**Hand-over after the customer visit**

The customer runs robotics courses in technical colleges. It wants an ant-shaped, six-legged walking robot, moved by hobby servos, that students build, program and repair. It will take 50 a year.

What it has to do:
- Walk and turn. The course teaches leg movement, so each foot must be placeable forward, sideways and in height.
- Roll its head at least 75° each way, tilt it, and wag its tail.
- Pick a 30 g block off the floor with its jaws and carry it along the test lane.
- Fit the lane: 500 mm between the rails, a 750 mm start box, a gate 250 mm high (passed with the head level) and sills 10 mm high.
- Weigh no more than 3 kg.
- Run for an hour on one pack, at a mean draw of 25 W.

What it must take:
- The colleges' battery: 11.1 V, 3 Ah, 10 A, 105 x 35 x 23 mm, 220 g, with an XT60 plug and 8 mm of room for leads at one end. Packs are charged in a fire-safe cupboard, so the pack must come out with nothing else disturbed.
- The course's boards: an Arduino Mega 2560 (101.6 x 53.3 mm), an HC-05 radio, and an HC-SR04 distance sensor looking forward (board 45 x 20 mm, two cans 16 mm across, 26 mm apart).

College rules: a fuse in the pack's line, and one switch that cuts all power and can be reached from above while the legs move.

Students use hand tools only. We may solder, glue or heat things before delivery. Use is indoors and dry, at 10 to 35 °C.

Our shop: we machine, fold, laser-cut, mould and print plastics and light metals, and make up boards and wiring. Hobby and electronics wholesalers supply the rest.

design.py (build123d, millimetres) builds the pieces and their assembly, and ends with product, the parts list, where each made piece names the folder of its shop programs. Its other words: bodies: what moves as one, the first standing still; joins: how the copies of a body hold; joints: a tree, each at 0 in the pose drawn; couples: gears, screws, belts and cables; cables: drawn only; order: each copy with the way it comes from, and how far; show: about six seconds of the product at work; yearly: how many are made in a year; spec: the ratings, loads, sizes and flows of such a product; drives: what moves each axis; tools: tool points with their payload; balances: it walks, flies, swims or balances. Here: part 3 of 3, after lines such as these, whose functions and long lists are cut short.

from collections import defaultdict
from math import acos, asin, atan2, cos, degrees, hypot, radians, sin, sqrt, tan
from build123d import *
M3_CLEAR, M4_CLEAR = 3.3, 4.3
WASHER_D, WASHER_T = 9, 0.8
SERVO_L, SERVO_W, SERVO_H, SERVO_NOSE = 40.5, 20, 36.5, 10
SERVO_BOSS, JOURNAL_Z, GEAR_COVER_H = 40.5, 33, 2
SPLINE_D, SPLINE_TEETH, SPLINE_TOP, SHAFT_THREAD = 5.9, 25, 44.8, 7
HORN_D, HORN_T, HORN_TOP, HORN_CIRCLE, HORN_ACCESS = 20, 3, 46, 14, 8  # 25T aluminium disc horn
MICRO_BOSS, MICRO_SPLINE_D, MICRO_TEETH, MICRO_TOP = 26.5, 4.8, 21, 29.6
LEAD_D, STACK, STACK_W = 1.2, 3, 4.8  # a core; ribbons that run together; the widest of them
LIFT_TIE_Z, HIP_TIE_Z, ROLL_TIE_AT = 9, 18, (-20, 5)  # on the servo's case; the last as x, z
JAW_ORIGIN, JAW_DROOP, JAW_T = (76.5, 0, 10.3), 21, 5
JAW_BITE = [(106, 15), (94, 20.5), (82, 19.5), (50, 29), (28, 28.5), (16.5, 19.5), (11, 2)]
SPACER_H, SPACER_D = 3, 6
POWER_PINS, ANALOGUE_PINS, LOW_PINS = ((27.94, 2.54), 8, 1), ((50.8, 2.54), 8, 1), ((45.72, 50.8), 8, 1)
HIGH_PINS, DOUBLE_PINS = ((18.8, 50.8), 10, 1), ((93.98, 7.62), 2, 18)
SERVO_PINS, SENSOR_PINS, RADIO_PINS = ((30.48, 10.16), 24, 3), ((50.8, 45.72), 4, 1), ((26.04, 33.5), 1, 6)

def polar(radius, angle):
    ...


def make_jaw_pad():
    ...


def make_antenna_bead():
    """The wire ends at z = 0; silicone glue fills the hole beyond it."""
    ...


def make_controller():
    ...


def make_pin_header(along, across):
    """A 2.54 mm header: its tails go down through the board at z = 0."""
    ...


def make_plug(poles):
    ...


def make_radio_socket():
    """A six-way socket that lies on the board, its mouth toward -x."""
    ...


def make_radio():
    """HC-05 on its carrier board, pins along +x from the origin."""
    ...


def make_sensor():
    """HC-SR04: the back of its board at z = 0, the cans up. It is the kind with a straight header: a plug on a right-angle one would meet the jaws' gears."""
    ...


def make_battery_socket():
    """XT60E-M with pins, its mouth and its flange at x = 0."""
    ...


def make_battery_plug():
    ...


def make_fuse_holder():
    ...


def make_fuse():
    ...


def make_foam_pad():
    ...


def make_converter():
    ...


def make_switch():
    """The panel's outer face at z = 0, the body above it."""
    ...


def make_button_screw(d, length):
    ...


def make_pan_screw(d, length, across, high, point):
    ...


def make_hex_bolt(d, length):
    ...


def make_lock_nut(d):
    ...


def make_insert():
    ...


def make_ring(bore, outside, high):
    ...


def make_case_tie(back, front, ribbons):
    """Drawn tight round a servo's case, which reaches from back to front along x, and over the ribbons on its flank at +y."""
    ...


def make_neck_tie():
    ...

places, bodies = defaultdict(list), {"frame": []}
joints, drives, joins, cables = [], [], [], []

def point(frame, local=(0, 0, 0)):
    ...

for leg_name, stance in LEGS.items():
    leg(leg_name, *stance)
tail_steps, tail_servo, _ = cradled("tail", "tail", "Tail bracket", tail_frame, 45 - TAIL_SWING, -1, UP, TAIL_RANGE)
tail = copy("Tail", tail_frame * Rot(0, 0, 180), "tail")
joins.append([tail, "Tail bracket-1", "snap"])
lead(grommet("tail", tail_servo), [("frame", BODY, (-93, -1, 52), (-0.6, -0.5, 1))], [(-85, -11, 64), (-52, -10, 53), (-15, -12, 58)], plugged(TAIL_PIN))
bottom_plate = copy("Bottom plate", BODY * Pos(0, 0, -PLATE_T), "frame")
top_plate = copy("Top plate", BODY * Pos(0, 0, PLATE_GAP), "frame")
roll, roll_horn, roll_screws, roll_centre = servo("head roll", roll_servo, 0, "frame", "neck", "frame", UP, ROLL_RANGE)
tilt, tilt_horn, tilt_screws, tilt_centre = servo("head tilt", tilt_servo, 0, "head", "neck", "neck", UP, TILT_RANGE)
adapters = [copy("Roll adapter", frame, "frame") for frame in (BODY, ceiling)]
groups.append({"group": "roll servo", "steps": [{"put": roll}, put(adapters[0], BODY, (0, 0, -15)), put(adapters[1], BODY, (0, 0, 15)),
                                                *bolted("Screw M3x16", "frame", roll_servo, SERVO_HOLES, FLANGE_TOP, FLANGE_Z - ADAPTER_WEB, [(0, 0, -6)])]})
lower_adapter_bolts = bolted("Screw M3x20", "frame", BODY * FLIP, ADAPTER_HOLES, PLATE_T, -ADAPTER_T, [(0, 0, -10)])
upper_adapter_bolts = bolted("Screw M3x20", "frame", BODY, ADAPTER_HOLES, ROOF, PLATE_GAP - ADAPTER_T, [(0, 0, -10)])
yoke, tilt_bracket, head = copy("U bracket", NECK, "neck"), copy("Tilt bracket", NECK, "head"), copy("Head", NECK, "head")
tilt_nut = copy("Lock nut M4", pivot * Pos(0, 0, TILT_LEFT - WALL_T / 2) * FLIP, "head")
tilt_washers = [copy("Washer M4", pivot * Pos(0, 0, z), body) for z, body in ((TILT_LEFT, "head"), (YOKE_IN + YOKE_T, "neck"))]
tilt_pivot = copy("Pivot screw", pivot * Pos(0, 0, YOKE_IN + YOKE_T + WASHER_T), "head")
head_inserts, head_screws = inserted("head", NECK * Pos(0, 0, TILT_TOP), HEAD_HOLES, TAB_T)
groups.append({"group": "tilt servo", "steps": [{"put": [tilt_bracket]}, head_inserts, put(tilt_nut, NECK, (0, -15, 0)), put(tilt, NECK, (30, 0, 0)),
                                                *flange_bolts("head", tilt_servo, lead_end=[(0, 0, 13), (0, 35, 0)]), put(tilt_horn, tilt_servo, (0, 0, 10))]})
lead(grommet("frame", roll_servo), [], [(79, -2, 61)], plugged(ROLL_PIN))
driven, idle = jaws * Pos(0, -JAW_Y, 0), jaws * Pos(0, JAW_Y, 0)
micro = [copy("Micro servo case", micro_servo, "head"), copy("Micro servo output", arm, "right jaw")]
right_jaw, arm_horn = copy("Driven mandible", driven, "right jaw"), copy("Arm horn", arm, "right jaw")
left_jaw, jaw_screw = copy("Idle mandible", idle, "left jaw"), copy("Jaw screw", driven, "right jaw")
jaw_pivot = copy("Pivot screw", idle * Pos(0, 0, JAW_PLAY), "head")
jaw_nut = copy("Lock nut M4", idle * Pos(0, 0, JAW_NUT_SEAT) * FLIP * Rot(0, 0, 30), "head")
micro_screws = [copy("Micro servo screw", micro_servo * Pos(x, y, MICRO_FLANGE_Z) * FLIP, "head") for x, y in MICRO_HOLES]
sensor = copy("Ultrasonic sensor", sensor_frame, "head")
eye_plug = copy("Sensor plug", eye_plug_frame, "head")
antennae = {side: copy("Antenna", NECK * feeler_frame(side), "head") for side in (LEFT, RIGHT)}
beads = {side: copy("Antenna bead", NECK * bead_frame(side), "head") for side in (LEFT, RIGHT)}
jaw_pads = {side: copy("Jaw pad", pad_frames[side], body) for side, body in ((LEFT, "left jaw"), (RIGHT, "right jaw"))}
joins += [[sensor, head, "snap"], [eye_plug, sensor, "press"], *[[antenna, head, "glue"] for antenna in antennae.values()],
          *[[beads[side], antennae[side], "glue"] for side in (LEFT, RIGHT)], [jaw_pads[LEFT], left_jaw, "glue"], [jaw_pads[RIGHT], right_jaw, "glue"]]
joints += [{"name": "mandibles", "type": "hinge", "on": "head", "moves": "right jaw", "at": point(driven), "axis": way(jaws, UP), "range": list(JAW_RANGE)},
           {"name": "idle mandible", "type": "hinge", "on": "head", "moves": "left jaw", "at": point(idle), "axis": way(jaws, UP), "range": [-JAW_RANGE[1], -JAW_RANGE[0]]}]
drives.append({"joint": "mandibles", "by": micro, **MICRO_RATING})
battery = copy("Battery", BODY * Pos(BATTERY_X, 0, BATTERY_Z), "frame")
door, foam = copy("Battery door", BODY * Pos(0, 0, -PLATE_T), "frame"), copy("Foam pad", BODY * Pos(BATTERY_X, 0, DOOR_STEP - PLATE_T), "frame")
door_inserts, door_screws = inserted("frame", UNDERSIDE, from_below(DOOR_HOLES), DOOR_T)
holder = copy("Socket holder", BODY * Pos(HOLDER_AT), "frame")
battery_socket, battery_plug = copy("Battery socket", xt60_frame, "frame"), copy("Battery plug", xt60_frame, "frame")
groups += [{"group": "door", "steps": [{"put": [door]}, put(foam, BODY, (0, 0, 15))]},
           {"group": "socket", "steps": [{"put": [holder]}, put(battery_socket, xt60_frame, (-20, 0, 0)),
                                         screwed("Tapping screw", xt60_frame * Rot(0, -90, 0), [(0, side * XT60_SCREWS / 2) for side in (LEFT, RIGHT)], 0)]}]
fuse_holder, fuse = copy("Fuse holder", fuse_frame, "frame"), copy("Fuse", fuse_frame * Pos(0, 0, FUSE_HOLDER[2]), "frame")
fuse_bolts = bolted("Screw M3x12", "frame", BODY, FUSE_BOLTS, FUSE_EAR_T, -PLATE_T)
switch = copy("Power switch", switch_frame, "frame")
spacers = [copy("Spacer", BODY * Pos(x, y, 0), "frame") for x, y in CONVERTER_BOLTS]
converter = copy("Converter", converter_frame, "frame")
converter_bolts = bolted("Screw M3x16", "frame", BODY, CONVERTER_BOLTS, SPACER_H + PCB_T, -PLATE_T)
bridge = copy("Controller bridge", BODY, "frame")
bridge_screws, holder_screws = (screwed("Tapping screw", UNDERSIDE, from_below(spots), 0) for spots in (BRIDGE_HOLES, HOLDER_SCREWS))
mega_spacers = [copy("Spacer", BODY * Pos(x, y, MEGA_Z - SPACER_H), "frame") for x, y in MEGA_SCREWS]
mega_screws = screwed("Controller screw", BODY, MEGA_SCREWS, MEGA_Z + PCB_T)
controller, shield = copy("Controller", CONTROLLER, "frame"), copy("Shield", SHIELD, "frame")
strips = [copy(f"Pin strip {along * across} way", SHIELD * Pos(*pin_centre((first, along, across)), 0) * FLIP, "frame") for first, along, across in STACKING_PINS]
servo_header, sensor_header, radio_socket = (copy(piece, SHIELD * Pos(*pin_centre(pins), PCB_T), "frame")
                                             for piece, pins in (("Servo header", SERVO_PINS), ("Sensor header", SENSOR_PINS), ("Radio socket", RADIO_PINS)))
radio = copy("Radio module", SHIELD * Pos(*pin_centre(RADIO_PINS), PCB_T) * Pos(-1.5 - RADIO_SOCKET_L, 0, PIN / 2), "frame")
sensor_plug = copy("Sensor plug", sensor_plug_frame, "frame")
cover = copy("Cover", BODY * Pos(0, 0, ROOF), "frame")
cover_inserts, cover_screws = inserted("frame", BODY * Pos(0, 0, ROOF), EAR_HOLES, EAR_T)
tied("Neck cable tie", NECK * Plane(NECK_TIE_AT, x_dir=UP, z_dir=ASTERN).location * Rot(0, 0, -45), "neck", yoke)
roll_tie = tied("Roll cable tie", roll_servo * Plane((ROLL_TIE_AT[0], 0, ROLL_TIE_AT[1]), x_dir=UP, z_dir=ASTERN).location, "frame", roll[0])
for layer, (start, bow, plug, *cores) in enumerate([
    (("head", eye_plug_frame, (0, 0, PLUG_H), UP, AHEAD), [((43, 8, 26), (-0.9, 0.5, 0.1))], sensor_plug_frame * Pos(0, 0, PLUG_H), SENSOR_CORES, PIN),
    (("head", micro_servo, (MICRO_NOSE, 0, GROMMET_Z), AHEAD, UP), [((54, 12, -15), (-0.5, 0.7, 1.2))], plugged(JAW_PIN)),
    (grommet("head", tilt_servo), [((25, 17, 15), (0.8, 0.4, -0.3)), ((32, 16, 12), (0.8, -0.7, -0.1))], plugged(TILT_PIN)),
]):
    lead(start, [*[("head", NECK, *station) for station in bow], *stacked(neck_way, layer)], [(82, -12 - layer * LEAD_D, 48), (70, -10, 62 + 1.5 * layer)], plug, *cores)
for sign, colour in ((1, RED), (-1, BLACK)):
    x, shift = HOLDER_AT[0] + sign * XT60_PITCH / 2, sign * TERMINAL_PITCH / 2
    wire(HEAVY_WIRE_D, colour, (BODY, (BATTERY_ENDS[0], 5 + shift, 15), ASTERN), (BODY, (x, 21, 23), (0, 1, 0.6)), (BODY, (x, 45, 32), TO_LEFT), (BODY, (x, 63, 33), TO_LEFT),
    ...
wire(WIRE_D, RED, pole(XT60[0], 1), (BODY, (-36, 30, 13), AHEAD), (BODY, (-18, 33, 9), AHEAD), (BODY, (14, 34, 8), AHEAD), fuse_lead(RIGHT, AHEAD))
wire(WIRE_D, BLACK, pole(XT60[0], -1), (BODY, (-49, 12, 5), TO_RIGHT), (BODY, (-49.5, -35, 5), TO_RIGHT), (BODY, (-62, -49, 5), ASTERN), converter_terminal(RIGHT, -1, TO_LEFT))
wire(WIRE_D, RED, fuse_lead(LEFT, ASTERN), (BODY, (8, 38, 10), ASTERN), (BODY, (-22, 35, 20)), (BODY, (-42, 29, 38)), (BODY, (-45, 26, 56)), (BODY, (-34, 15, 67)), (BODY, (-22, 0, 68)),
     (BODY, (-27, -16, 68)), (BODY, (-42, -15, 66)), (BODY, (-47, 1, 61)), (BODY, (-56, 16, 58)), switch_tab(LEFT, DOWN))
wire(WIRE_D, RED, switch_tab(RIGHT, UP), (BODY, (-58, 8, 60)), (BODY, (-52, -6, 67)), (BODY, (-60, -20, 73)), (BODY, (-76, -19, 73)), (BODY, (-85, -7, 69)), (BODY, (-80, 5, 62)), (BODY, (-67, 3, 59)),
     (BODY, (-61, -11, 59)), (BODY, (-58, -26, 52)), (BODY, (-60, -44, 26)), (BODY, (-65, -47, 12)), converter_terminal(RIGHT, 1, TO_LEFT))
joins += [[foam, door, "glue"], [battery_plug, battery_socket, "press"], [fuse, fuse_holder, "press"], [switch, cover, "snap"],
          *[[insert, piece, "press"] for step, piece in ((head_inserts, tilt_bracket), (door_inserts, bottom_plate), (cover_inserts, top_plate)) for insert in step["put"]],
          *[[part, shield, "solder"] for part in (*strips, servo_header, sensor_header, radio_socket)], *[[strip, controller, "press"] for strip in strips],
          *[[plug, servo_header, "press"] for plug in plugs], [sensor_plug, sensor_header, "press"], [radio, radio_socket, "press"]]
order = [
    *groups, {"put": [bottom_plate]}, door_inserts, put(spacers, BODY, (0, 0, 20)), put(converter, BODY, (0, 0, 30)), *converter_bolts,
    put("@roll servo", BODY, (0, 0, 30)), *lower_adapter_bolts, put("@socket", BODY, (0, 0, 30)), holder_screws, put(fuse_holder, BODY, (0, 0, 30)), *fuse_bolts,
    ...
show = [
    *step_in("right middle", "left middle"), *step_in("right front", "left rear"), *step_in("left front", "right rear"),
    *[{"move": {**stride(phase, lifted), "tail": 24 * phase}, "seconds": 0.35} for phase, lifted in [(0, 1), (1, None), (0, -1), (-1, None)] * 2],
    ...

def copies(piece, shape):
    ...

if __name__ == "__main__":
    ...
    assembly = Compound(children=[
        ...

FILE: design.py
        *copies("Foam pad", make_foam_pad()),  # Foam pad
        *copies("Jaw pad", make_jaw_pad()),  # Jaw pad
        *copies("Antenna bead", make_antenna_bead()),  # Antenna bead
        *copies("Battery plug", make_battery_plug()),  # Battery plug
        *copies("Battery socket", make_battery_socket()),  # Battery socket
        *copies("Fuse holder", make_fuse_holder()),  # Fuse holder
        *copies("Fuse", make_fuse()),  # Fuse
        *copies("Power switch", make_switch()),  # Power switch
        *copies("Converter", make_converter()),  # Converter
        *copies("Controller", make_controller()),  # Controller
        *copies("Radio module", make_radio()),  # Radio module
        *copies("Radio socket", make_radio_socket()),  # Radio socket
        *copies("Ultrasonic sensor", make_sensor()),  # Ultrasonic sensor
        *copies("Pin strip 8 way", make_pin_header(*POWER_PINS[1:])),  # Pin strip 8 way
        *copies("Pin strip 10 way", make_pin_header(*HIGH_PINS[1:])),  # Pin strip 10 way
        *copies("Pin strip 36 way", make_pin_header(*DOUBLE_PINS[1:])),  # Pin strip 36 way
        *copies("Servo header", make_pin_header(*SERVO_PINS[1:])),  # Servo header
        *copies("Sensor header", make_pin_header(*SENSOR_PINS[1:])),  # Sensor header
        *copies("Servo plug", make_plug(3)),  # Servo plug
        *copies("Sensor plug", make_plug(4)),  # Sensor plug
        *copies("Shaft screw, thread lock", make_button_screw(3, 6)),  # Shaft screw, thread lock
        *copies("Horn screw, thread lock", make_button_screw(3, 10)),  # Horn screw, thread lock
        *copies("Screw M3x10", make_button_screw(3, 10)),  # Screw M3x10
        *copies("Screw M3x12", make_button_screw(3, 12)),  # Screw M3x12
        *copies("Screw M3x16", make_button_screw(3, 16)),  # Screw M3x16
        *copies("Screw M3x20", make_button_screw(3, 20)),  # Screw M3x20
        *copies("Pivot screw", make_button_screw(4, 16)),  # Pivot screw
        *copies("Pivot bolt", make_hex_bolt(4, 20)),  # Pivot bolt
        *copies("Jaw screw", make_pan_screw(2, 8, 4, 1.6, 0.3)),  # Jaw screw
        *copies("Micro servo screw", make_pan_screw(2.2, 9.5, 4.2, 1.8, 1.8)),  # Micro servo screw
        *copies("Controller screw", make_pan_screw(2.2, 9.5, 4.2, 1.8, 1.8)),  # Controller screw
        *copies("Tapping screw", make_pan_screw(2.9, 13, 5.5, 2.4, 2.3)),  # Tapping screw
        *copies("Insert M3", make_insert()),  # Insert M3
        *copies("Lock nut M3", make_lock_nut(3)),  # Lock nut M3
        *copies("Lock nut M4", make_lock_nut(4)),  # Lock nut M4
        *copies("Washer M4", make_ring(M4_CLEAR, WASHER_D, WASHER_T)),  # Washer M4
        *copies("Spacer", make_ring(3.2, SPACER_D, SPACER_H)),  # Spacer
        *copies("Lift cable tie", make_case_tie(SERVO_NOSE - SERVO_L, SERVO_NOSE, 1)),  # Lift cable tie
        *copies("Hip cable tie", make_case_tie(SERVO_NOSE - SERVO_L, SERVO_NOSE, STACK)),  # Hip cable tie
        *copies("Roll cable tie", make_case_tie(-ROLL_TIE_AT[1], SERVO_H + GEAR_COVER_H - ROLL_TIE_AT[1], STACK)),  # Roll cable tie
        *copies("Neck cable tie", make_neck_tie()),  # Neck cable tie
    ])

BLUE, WHITE, DARK = "#1c68d6 plastic", "#e4e4e1 plastic", "#303030 plastic"
MG996R = "MG996R metal-gear servo with potentiometer, 4.8 to 7.2 V, 0.92 N m at stall"
SG90 = "SG90 micro servo with potentiometer, 4.8 to 6 V, 0.18 N m at stall"


def printed(name, finish):
    return {name: {"folder": name.lower().replace(" ", "_"), "material": "PLA", "finish": finish}}


def bought(name, finish, material, grams, **more):
    return {"bought": name, "finish": finish, "material": material, "grams": grams, **more}


def tapped(d, pitch, top, depth, spots=((0, 0),)):
    return [{"male": False, "d": d, "pitch": pitch, "from": [x, y, top], "to": [x, y, top - depth]} for x, y in spots]


product = {
    "name": "Servo hexapod ant robot",
    "yearly": 50,
    "pieces": {
        **{name: piece for each in ("Bottom plate", "Top plate", "Cover", "Battery door", "Controller bridge", "Socket holder", "Head", "Tail") for name, piece in printed(each, BLUE).items()},
        **{name: piece for each in ("Right coxa", "Left coxa", "Femur", "Tibia", "Roll adapter", "U bracket", "Tilt bracket", "Driven mandible", "Idle mandible", "Tail bracket")
           for name, piece in printed(each, WHITE).items()},
        "Antenna": {"folder": "antenna", "material": "aluminium 1050-H14", "finish": "aluminium"},
        "Shield": {"folder": "shield", "material": "FR4", "finish": "blue plastic"},
        "Servo case": bought(MG996R, DARK, "ABS", 52),
        "Servo output": bought(MG996R, "brass", "brass", 3, threads=tapped(3, 0.5, SPLINE_TOP, SHAFT_THREAD)),
        "Round horn": bought("round horn, 25 teeth, tapped M3, black aluminium", "#262626 paint", "aluminium", 2.5,
                             threads=tapped(3, 0.5, HORN_TOP, HORN_T, [polar(HORN_CIRCLE / 2, 90 * k) for k in range(4)])),
        "Micro servo case": bought(SG90, "#1830c0 plastic", "ABS", 8.5),
        "Micro servo output": bought(SG90, "white plastic", "acetal", 0.5, threads=tapped(2, 0.4, MICRO_TOP, SHAFT_THREAD)),
        "Arm horn": bought("arm horn, 21 teeth", "white plastic", "PA6", 0.3),
        "Battery": bought("lithium polymer battery 3S 11.1 V 3 Ah, 10 A, with built-in protection board for each cell and thermistor", "#b9b5ad plastic", "plastic", 220),
        "Foam pad": bought("self-adhesive foam pad 80 x 25 x 3", "grey rubber", "foam", 1),
        "Jaw pad": bought("self-adhesive polyurethane rubber pad, cut to 16 x 4 x 1", "black rubber", "plastic", 0.1),
        "Antenna bead": bought("soft silicone bead 12 mm, 3 mm hole", "black rubber", "plastic", 1),

        "Battery plug": bought("XT60 plug, female, 30 A", "#e8c020 plastic", "PA6", 3.5),
        "Battery socket": bought("XT60E-M panel connector, male, 30 A", "#e8c020 plastic", "PA6", 5),
        "Fuse holder": bought("chassis holder for a mini blade fuse, with leads, 20 A", "black plastic", "PA6", 6),
        "Fuse": bought("mini blade fuse 10 A 32 V", "#c0281e plastic", "PA6", 0.5),
        "Power switch": bought("snap-in rocker switch KCD1, 12 V 10 A", "black plastic", "PA6", 4),
        "Converter": bought("synchronous step-down converter module, 11.1 V to 5 V 15 A, current limited", "#2a7fc0 plastic", "FR4", 70),
        "Controller": bought("Arduino Mega 2560 controller board, 5 V", "#1b8fc4 plastic", "FR4", 37),
        "Radio module": bought("HC-05 Bluetooth module, 5 V", "#1f5fa8 plastic", "FR4", 4),
        "Radio socket": bought("right-angle pin socket 1 x 6, 2.54 mm", "black plastic", "brass", 0.6),
        "Ultrasonic sensor": bought("HC-SR04 ultrasonic sensor module with straight header, 5 V", "aluminium", "aluminium", 9),
        **{name: bought(f"pin header {min(pins[1:])} x {max(pins[1:])}, 2.54 mm", "black plastic", "brass", round(0.07 * pins[1] * pins[2], 1))
           for name, pins in (("Pin strip 8 way", POWER_PINS), ("Pin strip 10 way", HIGH_PINS), ("Pin strip 36 way", DOUBLE_PINS), ("Servo header", SERVO_PINS), ("Sensor header", SENSOR_PINS))},
        "Servo plug": bought("three-pole plug JR, 2.54 mm, 3 A", "black plastic", "PA6", 0.5),
        "Sensor plug": bought("four-pole plug, 2.54 mm", "black plastic", "PA6", 0.6),
        **{f"Screw M3x{length}": {"bought": f"ISO7380 M3x{length}", "finish": "zinc steel"} for length in (10, 12, 16, 20)},
        # These go into tapped metal, and are bought with a dry locking patch
        "Shaft screw, thread lock": {"bought": "ISO7380 M3x6", "finish": "zinc steel"},
        "Horn screw, thread lock": {"bought": "ISO7380 M3x10", "finish": "zinc steel"},
        "Pivot screw": {"bought": "ISO7380 M4x16", "finish": "zinc steel"},
        "Pivot bolt": {"bought": "ISO4017 M4x20"},
        "Jaw screw": {"bought": "ISO7045 M2x8"},
        "Micro servo screw": {"bought": "TAPPING 2.2x9.5"},
        "Controller screw": {"bought": "TAPPING 2.2x9.5"},
        "Tapping screw": {"bought": "TAPPING 2.9x13"},
        "Insert M3": {"bought": "INSERT M3x4"},
        "Lock nut M3": {"bought": "ISO10511 M3"},
        "Lock nut M4": {"bought": "ISO10511 M4"},
        "Washer M4": {"bought": "ISO7089 M4"},
        "Spacer": bought("nylon spacer 3.2 x 6 x 3", "white plastic", "PA6", 0.1),
        **{f"{joint} cable tie": bought("nylon cable tie 2.5 x 200, cut off at its head", "black plastic", "PA6", 0.4) for joint in ("Lift", "Hip", "Roll")},
        "Neck cable tie": bought("nylon cable tie 2.5 x 200, cut off at its head", "black plastic", "PA6", 0.1),
    },
    "bodies": bodies,
    "joins": joins,
    "joints": joints,
    "couples": [{"follows": "idle mandible", "drive": "mandibles", "ratio": -1, "between": [left_jaw, right_jaw]}],
    "drives": drives,
    "tools": [{"on": right_jaw, "at": point(driven, (JAW_BITE[0][0], -JAW_BITE[0][1], -JAW_T / 2)), "payload_kg": 0.03}],
    "balances": True,
    "cables": cables,
    "order": order,
    "show": show,
    "spec": {"grams": 2650, "volts": 11.1, "watts": 25, "run_hours": 1},
}
